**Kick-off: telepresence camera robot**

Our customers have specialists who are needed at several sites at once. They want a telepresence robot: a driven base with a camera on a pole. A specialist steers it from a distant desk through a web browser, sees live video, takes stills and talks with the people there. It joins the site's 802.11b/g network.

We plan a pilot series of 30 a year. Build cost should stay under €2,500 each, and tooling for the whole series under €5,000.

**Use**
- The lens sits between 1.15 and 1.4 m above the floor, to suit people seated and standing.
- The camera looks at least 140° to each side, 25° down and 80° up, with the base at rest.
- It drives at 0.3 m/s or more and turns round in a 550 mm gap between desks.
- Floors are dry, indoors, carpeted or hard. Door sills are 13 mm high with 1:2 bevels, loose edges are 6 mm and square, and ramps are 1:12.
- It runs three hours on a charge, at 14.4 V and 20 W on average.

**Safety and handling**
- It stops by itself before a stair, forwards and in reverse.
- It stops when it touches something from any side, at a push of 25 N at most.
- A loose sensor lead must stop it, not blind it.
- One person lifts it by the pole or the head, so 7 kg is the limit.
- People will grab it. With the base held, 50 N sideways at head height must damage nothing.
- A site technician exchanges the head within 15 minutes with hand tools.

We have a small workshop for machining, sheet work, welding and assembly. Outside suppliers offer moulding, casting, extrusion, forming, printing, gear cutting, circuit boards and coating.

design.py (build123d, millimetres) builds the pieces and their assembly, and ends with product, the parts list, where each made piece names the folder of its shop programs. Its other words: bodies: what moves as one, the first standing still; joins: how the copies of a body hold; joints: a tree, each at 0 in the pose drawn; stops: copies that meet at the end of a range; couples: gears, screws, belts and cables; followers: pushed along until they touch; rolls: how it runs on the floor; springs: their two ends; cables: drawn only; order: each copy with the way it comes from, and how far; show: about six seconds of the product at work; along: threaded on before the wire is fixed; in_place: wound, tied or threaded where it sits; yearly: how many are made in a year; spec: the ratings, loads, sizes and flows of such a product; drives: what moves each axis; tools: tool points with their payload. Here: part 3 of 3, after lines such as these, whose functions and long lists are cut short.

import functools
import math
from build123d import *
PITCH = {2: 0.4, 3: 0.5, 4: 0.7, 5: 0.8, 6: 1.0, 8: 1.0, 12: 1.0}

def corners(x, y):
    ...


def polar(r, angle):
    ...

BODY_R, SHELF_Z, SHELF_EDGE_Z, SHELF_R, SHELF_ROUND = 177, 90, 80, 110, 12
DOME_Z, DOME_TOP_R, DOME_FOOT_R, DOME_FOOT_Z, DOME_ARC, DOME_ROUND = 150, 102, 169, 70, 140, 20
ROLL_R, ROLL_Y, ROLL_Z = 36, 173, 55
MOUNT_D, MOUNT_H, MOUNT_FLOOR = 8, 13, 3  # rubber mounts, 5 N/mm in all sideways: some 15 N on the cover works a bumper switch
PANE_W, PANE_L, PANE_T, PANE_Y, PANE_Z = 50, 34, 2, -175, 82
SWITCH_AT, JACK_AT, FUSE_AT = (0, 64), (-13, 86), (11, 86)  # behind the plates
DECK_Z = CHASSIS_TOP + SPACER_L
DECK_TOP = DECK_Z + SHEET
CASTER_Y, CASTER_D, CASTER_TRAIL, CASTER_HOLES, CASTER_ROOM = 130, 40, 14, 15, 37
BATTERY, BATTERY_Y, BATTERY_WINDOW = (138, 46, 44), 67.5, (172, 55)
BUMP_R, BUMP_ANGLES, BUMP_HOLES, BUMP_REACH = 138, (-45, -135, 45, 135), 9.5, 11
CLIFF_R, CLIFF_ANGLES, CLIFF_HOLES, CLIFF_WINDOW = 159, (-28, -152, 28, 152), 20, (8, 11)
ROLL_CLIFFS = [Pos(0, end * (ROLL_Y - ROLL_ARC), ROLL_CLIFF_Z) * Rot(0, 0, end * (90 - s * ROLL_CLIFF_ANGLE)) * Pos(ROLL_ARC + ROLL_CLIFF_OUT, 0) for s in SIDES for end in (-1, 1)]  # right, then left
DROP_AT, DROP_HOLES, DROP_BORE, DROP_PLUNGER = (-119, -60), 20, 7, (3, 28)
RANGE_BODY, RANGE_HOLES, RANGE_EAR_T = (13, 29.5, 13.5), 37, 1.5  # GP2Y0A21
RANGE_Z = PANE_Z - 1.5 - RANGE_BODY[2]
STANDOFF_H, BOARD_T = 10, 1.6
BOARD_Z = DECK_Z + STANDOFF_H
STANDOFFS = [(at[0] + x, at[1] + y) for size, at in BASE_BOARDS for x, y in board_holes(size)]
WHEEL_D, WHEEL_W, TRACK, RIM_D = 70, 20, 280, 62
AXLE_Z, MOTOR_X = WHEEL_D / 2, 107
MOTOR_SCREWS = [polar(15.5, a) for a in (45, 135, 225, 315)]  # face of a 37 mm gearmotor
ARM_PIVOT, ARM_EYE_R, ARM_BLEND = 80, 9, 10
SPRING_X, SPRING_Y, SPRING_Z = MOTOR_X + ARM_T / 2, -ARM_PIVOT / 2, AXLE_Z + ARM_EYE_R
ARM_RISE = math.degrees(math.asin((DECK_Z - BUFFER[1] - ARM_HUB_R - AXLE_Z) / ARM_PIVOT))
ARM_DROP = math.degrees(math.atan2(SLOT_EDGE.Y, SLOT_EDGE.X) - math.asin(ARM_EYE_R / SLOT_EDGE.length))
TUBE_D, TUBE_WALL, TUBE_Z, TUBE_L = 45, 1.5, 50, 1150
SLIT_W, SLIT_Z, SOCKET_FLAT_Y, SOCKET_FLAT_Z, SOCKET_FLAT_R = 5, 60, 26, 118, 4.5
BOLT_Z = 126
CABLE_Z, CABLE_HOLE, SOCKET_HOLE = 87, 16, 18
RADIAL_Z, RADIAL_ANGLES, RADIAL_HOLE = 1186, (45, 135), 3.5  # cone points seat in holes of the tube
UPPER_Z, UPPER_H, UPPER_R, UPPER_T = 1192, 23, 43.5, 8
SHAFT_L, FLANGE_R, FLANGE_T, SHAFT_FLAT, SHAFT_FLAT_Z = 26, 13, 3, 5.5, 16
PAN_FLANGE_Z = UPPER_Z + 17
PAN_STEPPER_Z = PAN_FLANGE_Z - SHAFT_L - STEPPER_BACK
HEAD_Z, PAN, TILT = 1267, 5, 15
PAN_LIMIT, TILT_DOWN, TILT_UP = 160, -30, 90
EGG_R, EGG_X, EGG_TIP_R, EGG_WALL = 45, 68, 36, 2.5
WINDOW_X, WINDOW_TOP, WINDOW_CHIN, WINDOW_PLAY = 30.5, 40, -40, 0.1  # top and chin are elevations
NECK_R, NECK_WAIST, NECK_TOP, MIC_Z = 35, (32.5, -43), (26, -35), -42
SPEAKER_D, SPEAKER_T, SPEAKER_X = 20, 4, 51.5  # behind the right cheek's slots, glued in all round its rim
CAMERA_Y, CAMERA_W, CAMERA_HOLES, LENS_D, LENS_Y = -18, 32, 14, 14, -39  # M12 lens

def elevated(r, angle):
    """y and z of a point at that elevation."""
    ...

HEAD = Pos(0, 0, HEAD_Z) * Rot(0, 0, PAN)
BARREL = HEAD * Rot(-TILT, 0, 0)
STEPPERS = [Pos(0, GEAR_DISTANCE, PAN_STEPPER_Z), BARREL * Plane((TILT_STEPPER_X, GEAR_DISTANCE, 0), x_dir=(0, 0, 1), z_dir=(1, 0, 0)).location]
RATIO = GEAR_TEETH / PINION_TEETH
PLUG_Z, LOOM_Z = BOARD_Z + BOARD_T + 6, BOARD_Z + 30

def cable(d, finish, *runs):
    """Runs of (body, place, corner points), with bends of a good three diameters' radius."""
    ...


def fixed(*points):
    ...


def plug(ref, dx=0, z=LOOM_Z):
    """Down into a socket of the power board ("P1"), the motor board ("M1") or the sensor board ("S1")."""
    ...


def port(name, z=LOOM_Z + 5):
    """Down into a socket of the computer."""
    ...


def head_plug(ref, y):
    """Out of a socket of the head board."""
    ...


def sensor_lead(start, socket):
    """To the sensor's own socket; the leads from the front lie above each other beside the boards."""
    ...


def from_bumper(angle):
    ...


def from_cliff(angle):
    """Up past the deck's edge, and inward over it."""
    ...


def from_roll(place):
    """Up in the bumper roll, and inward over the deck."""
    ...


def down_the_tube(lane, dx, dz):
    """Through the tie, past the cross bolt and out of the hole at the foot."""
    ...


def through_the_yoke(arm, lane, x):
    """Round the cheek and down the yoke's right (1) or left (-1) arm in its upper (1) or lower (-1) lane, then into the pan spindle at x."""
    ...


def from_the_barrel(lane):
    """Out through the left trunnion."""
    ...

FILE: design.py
def from_the_spindle(x, y=-0.9):
    """Down past the pan stepper."""
    return (x, y, PAN_FLANGE_Z - SHAFT_L - 4), (1.4 * x, -10.3 + y / 4, PAN_STEPPER_Z - 1), (2 * x, -11.5 + y / 4, PAN_STEPPER_Z - 19)


# Supply rails
#   BAT  14.4 V, 5 Ah pack with its own resettable fuse -> power board J1 (XT30, the only one) -> Q1 -> SOURCE.
#   ADAPTER  19 V, 3.4 A mains adapter -> charge socket -> J3 -> resettable fuse -> Q7, which blocks a reversed plug. It feeds SOURCE through a diode, while Q8 ties Q1's gate to its source,
#        and charges the pack with 0.43 A beside that, so the robot stays on call while it charges. A timer that the adapter feeds ends the charge after 17 hours, with the robot on or off.
#   VM   SOURCE -> J2 -> 5 A fuse -> main switch (cuts every load) -> J2 -> Q2, which starts on any pack over 12.1 V. Under that it cuts every load, until the adapter is plugged in or the switch is worked again.
#        3.5 A at most: power board J4 -> motor board J1 -> two DRV8871, each limited to 1.6 A -> J2 (right) and J3 (left) gearmotors, held to 12 V by their duty.
#   +5V  5 V, 3 A from the TPS5430: J5 -> computer, 1.5 A, and camera over USB, 0.2 A;
#        J6 -> head board J1 -> eight transistors -> J2 pan and J3 tilt steppers, 0.5 A each, and amplifier -> J5 loudspeaker, 0.2 A.
#   5 V logic, 0.3 A from the motor board's R-78E: encoders in J2 and J3; J4 -> sensor board J15 -> a socket for each sensor:
#        front row J1 to J7 (cliff, bumper, cliff, range, cliff, bumper, cliff), rear row J8 to J14 (the same, with the wheel-drop switch in the middle).
# Signals
#   Commands: computer -> RS-232 -> a MAX202 behind motor board J6 and head board J4. Power board J7 -> motor board J5: adapter plugged in, and charge ended.
#   Every sensor line is pulled up, and high means stop, so a loose lead stops the robot. The multiplexer's two spare inputs lie at 0 and 5 V, and prove its own lead at each round.
#   Camera -> head board J7 -> J9 -> computer's USB. Microphone -> J6 -> J8 -> screened lead -> computer's biased microphone input; its line output comes up the same lead.
#   The wheels speed up at 0.6 m/s2 and slow down at 1 m/s2 at most, and run at 0.3 m/s ahead and 0.2 m/s in reverse; a caster would lift at 1.7 m/s2.
#   An accelerometer on the motor board, read against the encoders, senses a slope: downhill the wheels are held to 0.2 m/s, and slow down at 0.6 m/s2.
#   A cliff stops the wheels at those same rates; a bump or a stalled wheel brakes both bridges. Each bars that direction only. Wheels that hang for 0.3 s, a plugged-in adapter or 0.5 s of silence bar both.
# The head is wired and tested on the bench: its leads have 1 mm plugs (JST SH), which pass the shaft liners, the stepper's first.
# The tube's four leads are laid before the cover goes on. They stand 250 mm out of its top, are plugged and tied to the head there, and sink in with it.
# The cover's leads, with those of its range and cliff sensors, have slack to lift it 100 mm, where they are unplugged; it then slides up the tube and bares the base. Plugs and slack are left out
RED, BLACK, GREY, LIGHT = "#8c2420 plastic", "black plastic", "dark grey plastic", "#d8d4c8 plastic"
STEPPER_WIRES = [(k - 2, f"{colour} plastic") for k, colour in enumerate(("blue", "purple", "yellow", "orange", "red"))]  # place in the plug, colour
BUNDLE = [(0, 0, 0)] + [(x, y, x * y / 0.6) for x, y in corners(0.6, 0.6)]
TILT_LEAD = [("barrel", BARREL, [(-4, 34.5, 7), (-4, 34.5, 19), (-4, 12, 19), (-6, 0, 3)]), from_the_barrel(1), fixed(*from_the_spindle(1.7), (2, -8, 1147))]
CABLES = [
    cable(4, RED, fixed((37, BATTERY_Y - BATTERY[1] / 2, 44), (37, -10, 44), (30, -26, 46), (18, -42.4, 46), (18, -42.4, 72), (18, -44, LOOM_Z + 2), *plug("P1", 0, LOOM_Z + 2))),  # battery
    cable(2.4, RED, fixed((*FUSE_AT, DOME_Z - 30), (*FUSE_AT, 104), (-36, 50, 112), (-40, -8, 132), (-27, -41, 141), (-4, -56, 141), (22, -50, 136), *plug("P2", -4, 122))),  # fuse
    cable(2.4, RED, fixed((FUSE_AT[0] + 5, FUSE_AT[1], DOME_Z - 21), (32, FUSE_AT[1], DOME_Z - 21), (32, SWITCH_AT[1], 116), (3.5, SWITCH_AT[1], 116), (3.5, SWITCH_AT[1], DOME_Z - 17))),  # fuse to switch
    cable(2.4, RED, fixed((-3.5, SWITCH_AT[1], DOME_Z - 17), (-3.5, SWITCH_AT[1], 118), (-32, 34, 120), (-33, -8, 140), (-19, -25, 149), (2, -35, 146), (30, -49, 139), *plug("P2", 4, 116))),  # switch
    cable(3, LIGHT, fixed((*JACK_AT, DOME_Z - 13), (*JACK_AT, 118), (-44, 46, 122), (-38, -6, 126), (-22, -26, 136), (-22, -46, 134), (-2, -70, 124), *plug("P3", 0, 108))),  # charge socket
    cable(2, BLACK, fixed((*STANDOFFS[2], BOARD_Z + BOARD_T + 1), (*STANDOFFS[2], 112), (14, -34, 122), (4, -SOCKET_FLAT_Y - 1, BOLT_Z))),  # ground to the tube; its ring lugs are left out
    cable(4, RED, fixed(*plug("P4", 0, LOOM_Z + 8)[::-1], *plug("M1", 0, LOOM_Z + 8))),  # motor rail
    cable(2.5, GREY, fixed(*plug("P7", 0, LOOM_Z - 6)[::-1], *plug("M5", 0, LOOM_Z - 6))),  # charger's signals
    cable(3, RED, fixed(*plug("P5")[::-1], *port("5 V", LOOM_Z))),  # computer's 5 V
    cable(2.5, GREY, fixed(*port("motors")[::-1], (-14, 42, LOOM_Z + 2), *plug("M6"))),  # serial to the motor board
    cable(3.5, GREY, fixed(*plug("S15")[::-1], *plug("M4"))),  # sensor board
    cable(3.5, BLACK, ("wheel arms", Pos(), [(53, -16.5, AXLE_Z), (53, -36, AXLE_Z)]), fixed((22.6, -40, 42), (22.6, -40, 72), (26, -40, LOOM_Z + 8), *plug("M2", 0, LOOM_Z + 8))),
    cable(3.5, BLACK, ("wheel arms", Pos(), [(-53, -16.5, AXLE_Z), (-53, -36, AXLE_Z)]), fixed((-21, -42, 42), (-21, -42, 72), (-21, -54, LOOM_Z + 9), (20, -56, LOOM_Z + 12), *plug("M3", 0, LOOM_Z))),
    *[sensor_lead(from_cliff(angle), socket) for angle, socket in zip(CLIFF_ANGLES, (7, 1, 14, 8))],
    *[sensor_lead(from_roll(place), socket) for place, socket in zip(ROLL_CLIFFS, (5, 12, 3, 10))],
    *[sensor_lead(from_bumper(angle), socket) for angle, socket in zip(BUMP_ANGLES, (6, 2, 13, 9))],
    sensor_lead([(0, PANE_Y + RANGE_BODY[0] / 2, RANGE_Z + 4), (0, -150, DECK_TOP + 5), (16, -128, 82), (70, -116, 92)], 4),
    sensor_lead([(DROP_AT[0] + 4, DROP_AT[1], DECK_TOP + 11), (DROP_AT[0] + 8, DROP_AT[1], 88)], 11),
    cable(3, RED, fixed(*head_plug("J1", 12), (7, 12, 1004), *down_the_tube(1.5, 2.6, -3)[:-1], (2.6, -44, CABLE_Z - 3), (-6, -52, LOOM_Z), *plug("P6"))),  # head's 5 V
    cable(2.5, GREY, fixed(*head_plug("J4", 12), (-5, 12, 1004), *down_the_tube(-1.5, -2.6, -3), (-2.6, -44, CABLE_Z - 2), (-30, -36, LOOM_Z + 2), *port("head", LOOM_Z + 2))),  # serial to the head
    cable(3, BLACK, fixed(*head_plug("J9", 6), (-7, 6, 998), *down_the_tube(-4.5, -2.6, 2), (-2.6, -41, CABLE_Z + 4), (-14, -40, LOOM_Z + 12), *port("USB", LOOM_Z + 12))),  # USB to the head
    cable(3, GREY, fixed(*head_plug("J8", 6), (6, 6, 998), *down_the_tube(4.5, 2.6, 2), (2.6, -40, CABLE_Z + 4), (-6, -38, LOOM_Z + 14), *port("audio", LOOM_Z + 14))),  # screened audio lead
    cable(3, BLACK, ("barrel", BARREL, [(0, CAMERA_Y + 5, 0), (0, 0, 0), (-14, 0, 0)]), from_the_barrel(-1),
          fixed(*from_the_spindle(-1.7)[:2], (-6, -11.5, 1154), (-13, 4, 1138), (-13, 11, 1110), (-12, 11, 1040), *head_plug("J7", 9)[::-1])),  # camera
    *[cable(0.8, colour, *[(body, place * Pos(lay), points) for body, place, points in TILT_LEAD], fixed((x - 8, 2, 1146), *[(px + x, y, z) for px, y, z in head_plug("J3", 2)[::-1]]))
      for (x, colour), lay in zip(STEPPER_WIRES, BUNDLE)],  # tilt stepper
    *[cable(0.8, colour, fixed((x - 3, -6.3, PAN_STEPPER_Z - 17), (x - 3, -6.3, 1146), (x + 8, 5, 1146), *[(px + x, y, z) for px, y, z in head_plug("J2", 5)[::-1]])) for x, colour in STEPPER_WIRES],  # pan stepper
    cable(1.5, GREY, ("yoke", HEAD, [(0, 7 - NECK_WAIST[0], MIC_Z), (0, -21, MIC_Z), (0, -14, -47.5), (0, -5, -49), (-0.8, 2.3, -56), (-0.8, 2.3, -66)]),
          fixed(*from_the_spindle(-0.8, 2.3), (14, -3, 1143), (14, 4, 1110), (14, 4, 1036), *head_plug("J6", 3)[::-1])),  # microphone: its core and its screen are the two leads
    *[cable(0.8, colour, ("yoke", HEAD * Pos(0, 0, lay), [(SPEAKER_X + 1, 7.5, 0), (51, 12, 0), *through_the_yoke(1, 1, 1)[:-2]]), ("yoke", HEAD, [(1 + lay, 2.2, -51), (1 + lay, 2.2, -62)]),
            ("frame", Pos(lay, 0, 0), [*from_the_spindle(1, 2.2), (12.5, -1, 1143), (12, 6, 1110), (12, 6, 1048), *head_plug("J5", 3)[::-1]])) for colour, lay in ((RED, 0.45), (BLACK, -0.45))],  # loudspeaker
]


# ======== Product

def copies(name, first, last=None):
    return [f"{name}-{k}" for k in range(first, (last or first) + 1)]


def put(names, way=None, travel=40):
    names = [names] if isinstance(names, str) else names
    return {"put": names, "from": list(way), "travel": travel} if way else {"put": names}


def made(name, material, finish):
    return {name: {"folder": name.lower().replace(" ", "_"), "material": material, "finish": finish}}


def bought(name, what, finish=None, material=None, grams=None, threads=()):
    words = {"bought": what, "finish": finish, "material": material, "grams": grams, "threads": list(threads)}
    return {name: {k: v for k, v in words.items() if v}}


def thread(male, d, at, z0, z1):
    return {"male": male, "d": d, "pitch": PITCH[d], "from": [*at, z0], "to": [*at, z1]}


def heading(place, way):
    return [round(v, 5) for v in (place * Pos(way)).position - place.position]


def hinge(name, on, at, axis, **words):
    return {"name": name, "type": "hinge", "on": on, "moves": words.pop("moves", name), "at": list(at), "axis": list(axis), **words}


ABOVE, BELOW, FRONT, BACK = (0, 0, 1), (0, 0, -1), (0, -1, 0), (0, 1, 0)
RIGHT, LEFT, BEHIND = heading(HEAD, (1, 0, 0)), heading(HEAD, (-1, 0, 0)), heading(HEAD, BACK)
OPEN_SIDE = heading(BARREL, (0, *elevated(1, WINDOW_TOP - 90)))
DRIVE_SIDES = [("right", 1, 1), ("left", 2, -1)]  # name, copy, side
CASTER_ENDS = [("front", 1, -1), ("rear", 2, 1)]
GEARMOTOR = "brushed gear motor 12 V 7 W, 37 mm, 1:60, with Hall encoder and suppression capacitors"
STEPPER = "geared stepper motor 24BYJ, 5 V, 20 ohm, 1:16, 17 mN m"  # 430 steps a second tilt the head at 150 degrees a second
CASTER = "swivel castor, 40 mm nylon wheel, 42 mm plate"
DROP_SWITCH = "plunger switch 5 V, flange mount, 7 mm travel, with return spring"
WHITE, ALUMINIUM = "#e9e8e4 paint", "aluminium 6061-T6"


def drive_steps(name, k, s):
    """A drive is built aside, and pinned to its end of the pivot shaft."""
    out, inward = (s, 0, 0), (-s, 0, 0)
    return [{"group": f"{name} wheel", "steps": [put(f"Wheel-{k}"), put(f"Tyre-{k}", out)]},
            {"group": f"{name} drive", "steps": [
                put(f"Wheel arm-{k}"), put(f"Axle-{k}", out, 50),
                *[put([f"Wheel bearing outer ring-{n}", f"Wheel bearing inner ring-{n}"], out) for n in (2 * k - 1, 2 * k)],
                put([f"Gearmotor-{k}", f"Gearmotor shaft-{k}"], inward), put(copies("Motor screw, thread lock", 4 * k - 3, 4 * k), out, 45), put(f"Axle set screw, thread lock-{k}", ABOVE),
                put(f"@{name} wheel", out), put(f"Wheel washer-{k}", out), put(f"Wheel nut-{k}", out), put(f"Spring seat screw-{k}", ABOVE)]},
            {"group": f"{name} block", "steps": [put(f"Pivot block-{k}"), put(f"Pivot bush-{k}", out)]},
            put(f"@{name} block", out, 50), put(f"@{name} drive", out), put(f"Pivot pin-{k}", ABOVE, 25)]


product = {
    "name": "Telepresence camera pole robot",

    "yearly": 30,
    "pieces": {
        **made("Chassis", "aluminium 5052-H32", "aluminium"), **made("Deck", "aluminium 5052-H32", "black anodised"), **made("Battery strap", "aluminium 5052-H32", "aluminium"),
        **made("Spacer", ALUMINIUM, "aluminium"), **made("Pivot block", ALUMINIUM, "aluminium"), **made("Wheel arm", ALUMINIUM, "aluminium"),
        **made("Pivot shaft", "stainless steel 303", "stainless steel"), **made("Axle", "stainless steel 303", "stainless steel"),
        **made("Wheel", ALUMINIUM, "aluminium"), **made("Spring", "spring steel", "steel"),
        **made("Spring post", "acetal (POM)", "white plastic"), **made("Battery pad", "foam", "black foam"),
        **made("Power board", "FR4", "black plastic"), **made("Motor board", "FR4", "green plastic"), **made("Sensor board", "FR4", "green plastic"), **made("Head board", "FR4", "green plastic"),
        **made("Tube socket", ALUMINIUM, "black anodised"), **made("Tube", "aluminium 6063-T6", "#e6e6ea paint"),
        **made("Right cover", "PA12", WHITE), **made("Left cover", "PA12", WHITE), **made("Front strip", "PA12", WHITE), **made("Rear strip", "PA12", WHITE),
        **made("Rear plate", "acrylic", "#e9e7df plastic"), **made("Front pane", "acrylic", "#141a24 plastic"),
        **made("Lower collar", "acetal (POM)", "#e9e8e4 plastic"), **made("Upper collar", "acetal (POM)", "#e9e8e4 plastic"),
        **made("Hollow shaft", "brass C360", "brass"), **made("Gear", "brass C360", "brass"), **made("Pinion", "acetal (POM)", "white plastic"), **made("Motor cage", "PA12", "black plastic"),
        **made("Yoke", "PA12", WHITE), **made("Ring", "PA12", "#7d8088 paint"), **made("Right cheek", "PA12", WHITE), **made("Left cheek", "PA12", WHITE),
        **made("Front shell", "PA12", WHITE), **made("Rear shell", "PA12", "#9a9da6 paint"),
        **made("Lens window", "acrylic", "#16181c clear"), **made("Lens mask", "PA12", "black plastic"),
        **{name: {"bought": size} for size, names in {
            "CLINCH M4": ["Clinch nut"], "CLINCH M3": ["Mount nut"], "STANDOFF M3x10": ["Standoff"], "INSERT M3x4": ["Insert"], "ISO2338 3x8": ["Stop pin"],
            "ISO7089 M4": ["Wheel washer"], "ISO7089 M3": ["Plate washer"], "FOOT 10x3": ["Buffer"],
            "STUD M4x40": ["Block stud"], "STUD M4x12": ["Strap stud"], "ISO10642 M4x12": ["Chassis screw", "Socket screw"], "ISO7380 M4x10": ["Deck screw", "Post screw"], "ISO7380 M4x8": ["Caster screw"],
            "ISO7380 M3x6": ["Board screw", "Cover screw", "Flange screw, thread lock"], "ISO7380 M3x8": ["Strip screw"], "ISO7380 M3x10": ["Plate screw", "Cage screw"],
            "ISO4762 M2x6": ["Sensor screw"], "ISO4762 M2x10": ["Switch screw"], "ISO4762 M3x25": ["Motor screw, thread lock"], "ISO4762 M4x10": ["Spring seat screw"],
            "ISO10642 M3x16": ["Collar screw"], "ISO4026 M4x4": ["Axle set screw, thread lock"], "ISO4026 M3x3": ["Gear set screw, thread lock"],
            "TAPPING 2.2x6.5": ["Shell screw", "Mask screw", "Camera screw", "Cliff sensor screw"], "TAPPING 2.5x8": ["Stepper screw"],
            "TAPPING 2.9x9.5": ["Head board screw", "Range sensor screw"], "TAPPING 2.9x16": ["Ring screw"],
            "ISO10511 M4": ["Wheel nut", "Block nut", "Strap nut"], "ISO7040 M5": ["Cross bolt nut"], "ISO4035 M8x1": ["Charge socket nut"], "ISO4035 M12x1": ["Fuse holder nut"],
            "BEARING 626": ["Wheel bearing outer ring", "Wheel bearing inner ring"], "BEARING 6801": ["Head bearing outer ring", "Head bearing inner ring"],
            "SWITCH rocker": ["Main switch"], "JACK 5.5x2.1": ["Charge socket"]}.items() for name in names},
        **bought("Cross bolt", "ISO7380 M5x60", "brass"),
        **bought("Pivot pin", "slotted spring pin ISO 8752 4 x 16", "blackened steel", "spring steel", 1),
        **bought("Tube screw", "cone-point set screw ISO 4027 M4 x 10", "stainless steel", "steel", 0.6, [thread(True, 4, (0, 0), 0, -8.2)]),
        **bought("Pivot bush", "flanged sintered bronze bush 10 x 13 x 16", "bronze", "bronze", 7),
        **bought("Gearmotor", GEARMOTOR, "steel", "steel", 190, [thread(False, 3, p, 0, -6.5) for p in MOTOR_SCREWS]), **bought("Gearmotor shaft", GEARMOTOR, "steel", "steel", 6),
        **bought("Tyre", "solid tyre 70 x 20", "black rubber", "rubber", 19),
        **bought("Caster plate", CASTER, "zinc steel", "steel", 40), **bought("Caster fork", CASTER, "zinc steel", "steel", 42), **bought("Caster wheel", CASTER, "white plastic", "PA6", 21),
        **bought("Battery", "NiMH battery pack 14.4 V 5 Ah, 12 sub-C cells, with 7 A resettable fuse and thermal cut-out", "#3f7d3a plastic", "steel", 900),
        **bought("Network computer", "Pico-ITX single-board computer 5 V 7.5 W with 802.11b/g radio, USB, two RS-232 ports, microphone input, line output and heat sink", "#27402f plastic", "FR4", 170),
        **bought("Cover mount", "rubber mount 8 x 13, 40 Shore A, M3 stud and thread", "black rubber", "rubber", 2, [thread(True, 3, (0, 0), 0, -6), thread(False, 3, (0, 0), MOUNT_H, MOUNT_H - 4)]),
        **bought("Cable bush", "nylon snap bush for a 16 mm hole", BLACK, "PA6", 1), **bought("Shaft liner", "flanged PTFE snap sleeve 8 x 7.2 x 26", "white plastic", "PTFE", 0.6),
        **bought("Grommet", "rubber grommet for a 20 mm hole", "black rubber", "rubber", 1.5), **bought("Cable tie", "nylon cable tie 2.5 mm", BLACK, "PA6", 0.2),
        **bought("Warning label", "self-adhesive polycarbonate label 42 x 90: TIPS OVER EASILY, DO NOT PULL OR LEAN", "#f2c200 plastic", "PC", 1),
        **bought("Bumper switch", "subminiature lever switch SS-5GL", BLACK, "PBT", 2),
        **bought("Wheel-drop switch", DROP_SWITCH, BLACK, "PBT", 3), **bought("Wheel-drop plunger", DROP_SWITCH, "white plastic", "acetal (POM)", 0.3),
        **bought("Cliff sensor", "infrared reflective sensor 5 V, range 3 to 70 mm, open collector", BLACK, "PC", 3), **bought("Range sensor", "infrared range sensor GP2Y0A21, 5 V", BLACK, "ABS", 4),
        **bought("Fuse holder", "panel fuse holder with fuse 5 x 20 mm, T 5 A", BLACK, "PBT", 7, [thread(True, 12, (0, 0), 0, -11)]),
        **bought("Stepper", STEPPER, "zinc steel", "steel", 29), **bought("Stepper shaft", STEPPER, "brass", "brass", 2),
        **bought("Camera", "USB board camera 5 V 1 W, 1/3.75 inch sensor, lens 4.57 mm f/2.0", BLACK, "FR4", 14),
        **bought("Microphone", "electret microphone 4 mm", "aluminium", "aluminium", 0.2), **bought("Loudspeaker", "loudspeaker 20 mm, 8 ohm, 1 W", BLACK, "steel", 2.5),
    },
    "bodies": {
        "frame": ["Chassis-1"],
        "wheel arms": ["Pivot shaft-1", *[f"{n}-{k}" for n in ("Wheel arm", "Pivot pin", "Gearmotor", "Spring seat screw") for k in (1, 2)],
                       *copies("Motor screw, thread lock", 1, 8), *copies("Wheel bearing outer ring", 1, 4)],
        "drop plunger": ["Wheel-drop plunger-1"],
        **{f"{name} wheel": [f"{n}-{k}" for n in ("Axle", "Gearmotor shaft", "Axle set screw, thread lock", "Wheel", "Tyre", "Wheel washer", "Wheel nut")] + copies("Wheel bearing inner ring", 2 * k - 1, 2 * k)
           for name, k, _ in DRIVE_SIDES},
        **{f"{name} caster {part}": [f"Caster {part}-{k}"] for name, k, _ in CASTER_ENDS for part in ("fork", "wheel")},
        "yoke": ["Yoke-1", "Microphone-1", *copies("Hollow shaft", 1, 3), *copies("Shaft liner", 1, 2), *copies("Flange screw, thread lock", 1, 9), *copies("Head bearing inner ring", 1, 4), *copies("Gear", 1, 2), *copies("Gear set screw, thread lock", 1, 2),
                 *copies("Ring", 1, 2), *copies("Ring screw", 1, 4), "Right cheek-1", "Left cheek-1", "Loudspeaker-1"],
        "barrel": ["Rear shell-1", "Front shell-1", "Lens window-1", "Lens mask-1", "Camera-1", "Stepper-2", *copies("Head bearing outer ring", 3, 4), *copies("Stepper screw", 3, 4),
                   *copies("Shell screw", 1, 4), *copies("Mask screw", 1, 2), *copies("Camera screw", 1, 4)],
        "pan pinion": ["Pinion-1", "Stepper shaft-1"],
        "tilt pinion": ["Pinion-2", "Stepper shaft-2"],
    },
    "joins": [
        *[[stud, "Chassis-1", "press"] for stud in copies("Block stud", 1, 4) + copies("Strap stud", 1, 2)],
        *[[part, "Deck-1", "press"] for part in copies("Clinch nut", 1, 8) + copies("Mount nut", 1, 4) + copies("Standoff", 1, 16)],
        *[[f"Insert-{n}", cover, "press"] for cover, numbers in (("Right cover-1", (1, 2, 3, 4, 9, 10)), ("Left cover-1", (5, 6, 7, 8, 11, 12))) for n in numbers],  # melted in
        *[[f"Wheel bearing {ring} ring-{n}", f"{seat}-{(n + 1) // 2}", "press"] for n in range(1, 5) for ring, seat in (("outer", "Wheel arm"), ("inner", "Axle"))],
        *[[ring, "Upper collar-1", "press"] for ring in copies("Head bearing outer ring", 1, 2)], *[[ring, "Rear shell-1", "glue"] for ring in copies("Head bearing outer ring", 3, 4)],
        *[[f"Head bearing inner ring-{n}", f"Hollow shaft-{k}", "press"] for n, k in enumerate((1, 1, 2, 3), 1)],
        ["Shaft liner-1", "Hollow shaft-1", "snap"], ["Shaft liner-2", "Hollow shaft-3", "snap"], ["Cable bush-1", "Tube-1", "snap"],
        ["Cable tie-1", "Motor cage-1", "tie"], ["Warning label-1", "Tube-1", "glue"],
        *[[f"{a}-{k}", f"{b}-{k}", how] for k in (1, 2) for a, b, how in (("Pivot bush", "Pivot block", "press"), ("Pivot pin", "Wheel arm", "press"), ("Tyre", "Wheel", "glue"), ("Pinion", "Stepper shaft", "press"))],
        *[[pin, "Pivot shaft-1", "press"] for pin in copies("Pivot pin", 1, 2)], *[[buffer, "Deck-1", "glue"] for buffer in copies("Buffer", 1, 2)], ["Loudspeaker-1", "Right cheek-1", "glue"],
        ["Right cheek-1", "Ring-1", "snap"], ["Left cheek-1", "Ring-2", "snap"], ["Stop pin-1", "Upper collar-1", "press"], ["Main switch-1", "Rear strip-1", "snap"],
        ["Battery pad-1", "Battery strap-1", "glue"], ["Front pane-1", "Front strip-1", "glue"], ["Lens window-1", "Front shell-1", "glue"], ["Microphone-1", "Yoke-1", "glue"],
    ],
    "joints": [
        # The arms run through their range on uneven floors; on a flat one they drop when the robot is lifted
        hinge("wheel arms", "frame", (0, -ARM_PIVOT, AXLE_Z), (1, 0, 0), range=[-round(ARM_DROP, 2), round(ARM_RISE, 2)], lifted=True),
        {"name": "drop plunger", "type": "slide", "on": "frame", "moves": "drop plunger", "at": [*DROP_AT, DECK_TOP], "axis": list(ABOVE), "range": [-4.8, 2.2]},
        *[hinge(f"{name} wheel", "wheel arms", (s * TRACK / 2, 0, AXLE_Z), (1, 0, 0)) for name, _, s in DRIVE_SIDES],
        *[hinge(f"{name} caster fork", "frame", (0, s * CASTER_Y, DECK_Z - 8), ABOVE) for name, _, s in CASTER_ENDS],
        *[hinge(f"{name} caster wheel", f"{name} caster fork", (0, s * CASTER_Y + CASTER_TRAIL, CASTER_D / 2), (1, 0, 0)) for name, _, s in CASTER_ENDS],
        hinge("pan", "frame", (0, 0, UPPER_Z + 8), ABOVE, moves="yoke", range=[-PAN_LIMIT - PAN, PAN_LIMIT - PAN]),
        hinge("tilt", "yoke", (0, 0, HEAD_Z), LEFT, moves="barrel", range=[TILT_DOWN - TILT, TILT_UP - TILT]),
        hinge("pan pinion", "frame", STEPPERS[0].position, ABOVE),
        hinge("tilt pinion", "barrel", STEPPERS[1].position, RIGHT),
    ],
    "stops": [{"joint": "wheel arms", "at": round(at, 2), "between": ["Wheel arm-1", stop]} for at, stop in ((ARM_RISE, "Buffer-1"), (-ARM_DROP, "Chassis-1"))],
    "followers": [{"joint": "drop plunger", "between": ["Wheel-drop plunger-1", "Wheel arm-2"], "toward": -1}],
    "springs": [{"copy": f"Spring-{k}", "from": ["frame", [s * SPRING_X, SPRING_Y, DECK_Z]], "to": ["wheel arms", [s * SPRING_X, SPRING_Y, SPRING_Z]]} for _, k, s in DRIVE_SIDES],
    "couples": [{"follows": f"{name} pinion", "drive": name, "ratio": -RATIO, "between": [f"Pinion-{k}", f"Gear-{k}"]} for name, k in (("pan", 1), ("tilt", 2))],
    "rolls": {"along": FRONT, "wheels": [[f"{name} wheel", f"Tyre-{k}"] for name, k, _ in DRIVE_SIDES] + [[f"{name} caster wheel", f"Caster wheel-{k}"] for name, k, _ in CASTER_ENDS]},
    "drives": [
        *[{"joint": f"{name} wheel", "by": [f"Gearmotor-{k}", f"Gearmotor shaft-{k}"], "rated": 0.45, "peak": 1.0, "speed": 492, "brake": False} for name, k, _ in DRIVE_SIDES],  # held to 0.3 m/s
        *[{"joint": name, "by": [f"Stepper-{k}", f"Stepper shaft-{k}"], "rated": 0.03, "peak": 0.03, "speed": speed, "brake": False} for name, k, speed in (("pan", 1, 80), ("tilt", 2, 150))],
    ],
    "tools": [{"on": "Camera-1", "at": list((BARREL * Pos(0, LENS_Y, 0)).position), "payload_kg": 0}],
    "cables": CABLES,
    "order": [
        put("Chassis-1"), put(copies("Block stud", 1, 4) + copies("Strap stud", 1, 2), BELOW, 45),
        {"group": "drives", "steps": [put("Pivot shaft-1"), *drive_steps(*DRIVE_SIDES[0]), *drive_steps(*DRIVE_SIDES[1])]},
        put("@drives", ABOVE, 70), put(copies("Block nut", 1, 4), ABOVE, 15),
        put("Tube socket-1", ABOVE, 70), put(copies("Socket screw", 1, 6), BELOW, 14), put(copies("Spacer", 1, 8), ABOVE, 60), put(copies("Chassis screw", 1, 8), BELOW, 14),
        put(copies("Cliff sensor", 1, 4), ABOVE), put(copies("Sensor screw", 1, 8), ABOVE), put("Battery-1", ABOVE, 60),
        {"group": "strap", "steps": [put("Battery strap-1"), put("Battery pad-1", BELOW, 50)]}, put("@strap", ABOVE, 60), put(copies("Strap nut", 1, 2), ABOVE, 60), put(copies("Spring", 1, 2), ABOVE),
        {"group": "deck", "steps": [
            put("Deck-1"), put(copies("Clinch nut", 1, 8), ABOVE), put(copies("Mount nut", 1, 4) + copies("Standoff", 1, 16), BELOW), put(copies("Grommet", 1, 2), ABOVE),
            *[put([f"Caster {part}-{k}" for part in ("plate", "fork", "wheel")], BELOW) for k in (1, 2)], put(copies("Caster screw", 1, 8), BELOW, 70),
            put(copies("Spring post", 1, 2) + copies("Buffer", 1, 2), BELOW), put(copies("Post screw", 1, 2), ABOVE)]},
        put("@deck", ABOVE, 160), put(copies("Deck screw", 1, 8), ABOVE),
        put(copies("Bumper switch", 1, 4), ABOVE), put(["Wheel-drop switch-1", "Wheel-drop plunger-1"], ABOVE), put(copies("Switch screw", 1, 8) + copies("Sensor screw", 9, 10), ABOVE),
        put(["Power board-1", "Motor board-1", "Sensor board-1", "Network computer-1"], ABOVE, 90), put(copies("Board screw", 1, 16), ABOVE), put(copies("Cover mount", 1, 4), ABOVE),
        put("Tube-1", ABOVE, 110), put("Cable bush-1", FRONT, 15), put("Cross bolt-1", FRONT, 70), put("Cross bolt nut-1", BACK),
        *[{"group": f"{name} cover", "steps": [put(f"{name.title()} cover-1"), put(copies("Insert", 4 * k - 3, 4 * k), BELOW, 20), put(copies("Insert", 7 + 2 * k, 8 + 2 * k), FRONT, 12),
                                               put(copies("Cliff sensor", 3 + 2 * k, 4 + 2 * k), BELOW, 25), put(copies("Cliff sensor screw", 4 * k - 3, 4 * k), BELOW, 25),
                                               put(f"Rear plate-{k}", ABOVE), *[put(copies(n, 2 * k - 1, 2 * k), FRONT, 15) for n in ("Plate washer", "Plate screw")]]} for name, k, _ in DRIVE_SIDES],
        {"group": "rear strip", "steps": [put("Rear strip-1"), put(["Main switch-1", "Charge socket-1", "Fuse holder-1"], ABOVE), put(["Charge socket nut-1", "Fuse holder nut-1"], BELOW)]},
        {"group": "front strip", "steps": [put("Front strip-1"), put("Front pane-1", ABOVE), put("Range sensor-1", BELOW, 20), put(copies("Range sensor screw", 1, 2), BELOW, 12)]},
        {"group": "cover", "steps": [put("@right cover"), put("@front strip", (-1, 0, 0), 60), put("@rear strip", (-1, 0, 0), 60), put("@left cover", (-1, 0, 0), 60), put(copies("Strip screw", 1, 8), BELOW, 12)]},
        put("@cover", ABOVE, TUBE_Z + TUBE_L), put(copies("Cover screw", 1, 4), ABOVE),
        *[{"group": f"{name} motor", "steps": [put([f"Stepper-{k}", f"Stepper shaft-{k}"]), put(f"Pinion-{k}", way, 15)]} for name, k, way in (("pan", 1, ABOVE), ("tilt", 2, RIGHT))],
        {"group": "pan unit", "steps": [
            put("Upper collar-1"), put("Stop pin-1", ABOVE), *[put([f"Head bearing outer ring-{n}", f"Head bearing inner ring-{n}"], ABOVE) for n in (2, 1)],
            put("Hollow shaft-1", ABOVE), put("Shaft liner-1", ABOVE), put("Gear-1", BELOW), put("Gear set screw, thread lock-1", heading(HEAD, FRONT), 20),
            put("Lower collar-1", BELOW), put(copies("Collar screw", 1, 3), ABOVE), put("Motor cage-1", BELOW), put(copies("Cage screw", 1, 2), BELOW),
            put("@pan motor", BELOW, 30), put(copies("Stepper screw", 1, 2), BELOW), put("Head board-1", BACK), put(copies("Head board screw", 1, 3), BACK)]},
        {"group": "neck", "steps": [put("Yoke-1"), put("Microphone-1", BEHIND, 20)]},
        {"group": "right cheek", "steps": [put("Right cheek-1"), put("Loudspeaker-1", LEFT, 20)]},
        {"group": "camera", "steps": [put("Lens mask-1"), put("Camera-1", heading(BARREL, BACK)), put(copies("Camera screw", 1, 4), heading(BARREL, BACK), 12)]},
        {"group": "face", "steps": [put("Front shell-1"), put("Lens window-1", heading(BARREL, FRONT)), put("@camera", heading(BARREL, BACK), 70), put(copies("Mask screw", 1, 2), heading(BARREL, BACK), 12)]},
        # Each tilt bearing is pressed on by its inner ring, with the shaft's flange on the anvil. The trunnion then slides into the barrel, where epoxy holds the outer ring.
        *[{"group": f"{name} trunnion", "steps": [put(f"Hollow shaft-{k}"), put([f"Head bearing outer ring-{k + 1}", f"Head bearing inner ring-{k + 1}"], way)]} for name, k, way in (("right", 2, LEFT), ("left", 3, RIGHT))],
        {"group": "head", "steps": [
            put("Rear shell-1"), put("@tilt motor", heading(BARREL, FRONT), 80), put("Gear-2", heading(BARREL, FRONT), 60),
            put("@right trunnion", RIGHT), put("@left trunnion", LEFT), put("Shaft liner-2", LEFT), put("Gear set screw, thread lock-2", heading(HEAD, FRONT), 50), put(copies("Stepper screw", 3, 4), LEFT, 60),
            put("@face", OPEN_SIDE, 70), put(copies("Shell screw", 1, 2), RIGHT, 12), put(copies("Shell screw", 3, 4), LEFT, 12),
            *[step for cheek, k, way in (("@right cheek", 1, RIGHT), ("Left cheek-1", 2, LEFT)) for step in (put(f"Ring-{k}", way), put(copies("Flange screw, thread lock", 3 * k + 1, 3 * k + 3), way, 12), put(cheek, way))]]},
        # The whole head, with collars and board, is one unit: two set screws hold it on the tube.
        {"group": "head unit", "steps": [
            put("@pan unit"), put("@neck", ABOVE), put(copies("Flange screw, thread lock", 1, 3), ABOVE),
            put("@head", heading(HEAD, (0, *elevated(1, 55))), 100), put(copies("Ring screw", 1, 4), BEHIND), {"put": ["Cable tie-1"], "in_place": "tied"}]},
        put("@head unit", ABOVE, 250), *[put(f"Tube screw-{k}", (*polar(1, a), 0), 15) for k, a in enumerate(RADIAL_ANGLES, 1)],
        put("Warning label-1", FRONT, 20),
    ],
    "show": [
        {"move": {"roll": 400}, "seconds": 1.6},
        {"move": {"pan": -100, "tilt": 15}, "seconds": 1.4},
        {"move": {"pan": 70, "tilt": -40}, "seconds": 2.2},
        {"move": {"pan": 0, "tilt": 45}, "seconds": 1},
        {"move": {"roll": 0, "tilt": 0}, "seconds": 1.6},
    ],
    "spec": {"grams": 6600, "size": [2 * BODY_R, 2 * (ROLL_Y + ROLL_R), HEAD_Z + EGG_R], "volts": 14.4, "watts": 20, "run_hours": 3},
}
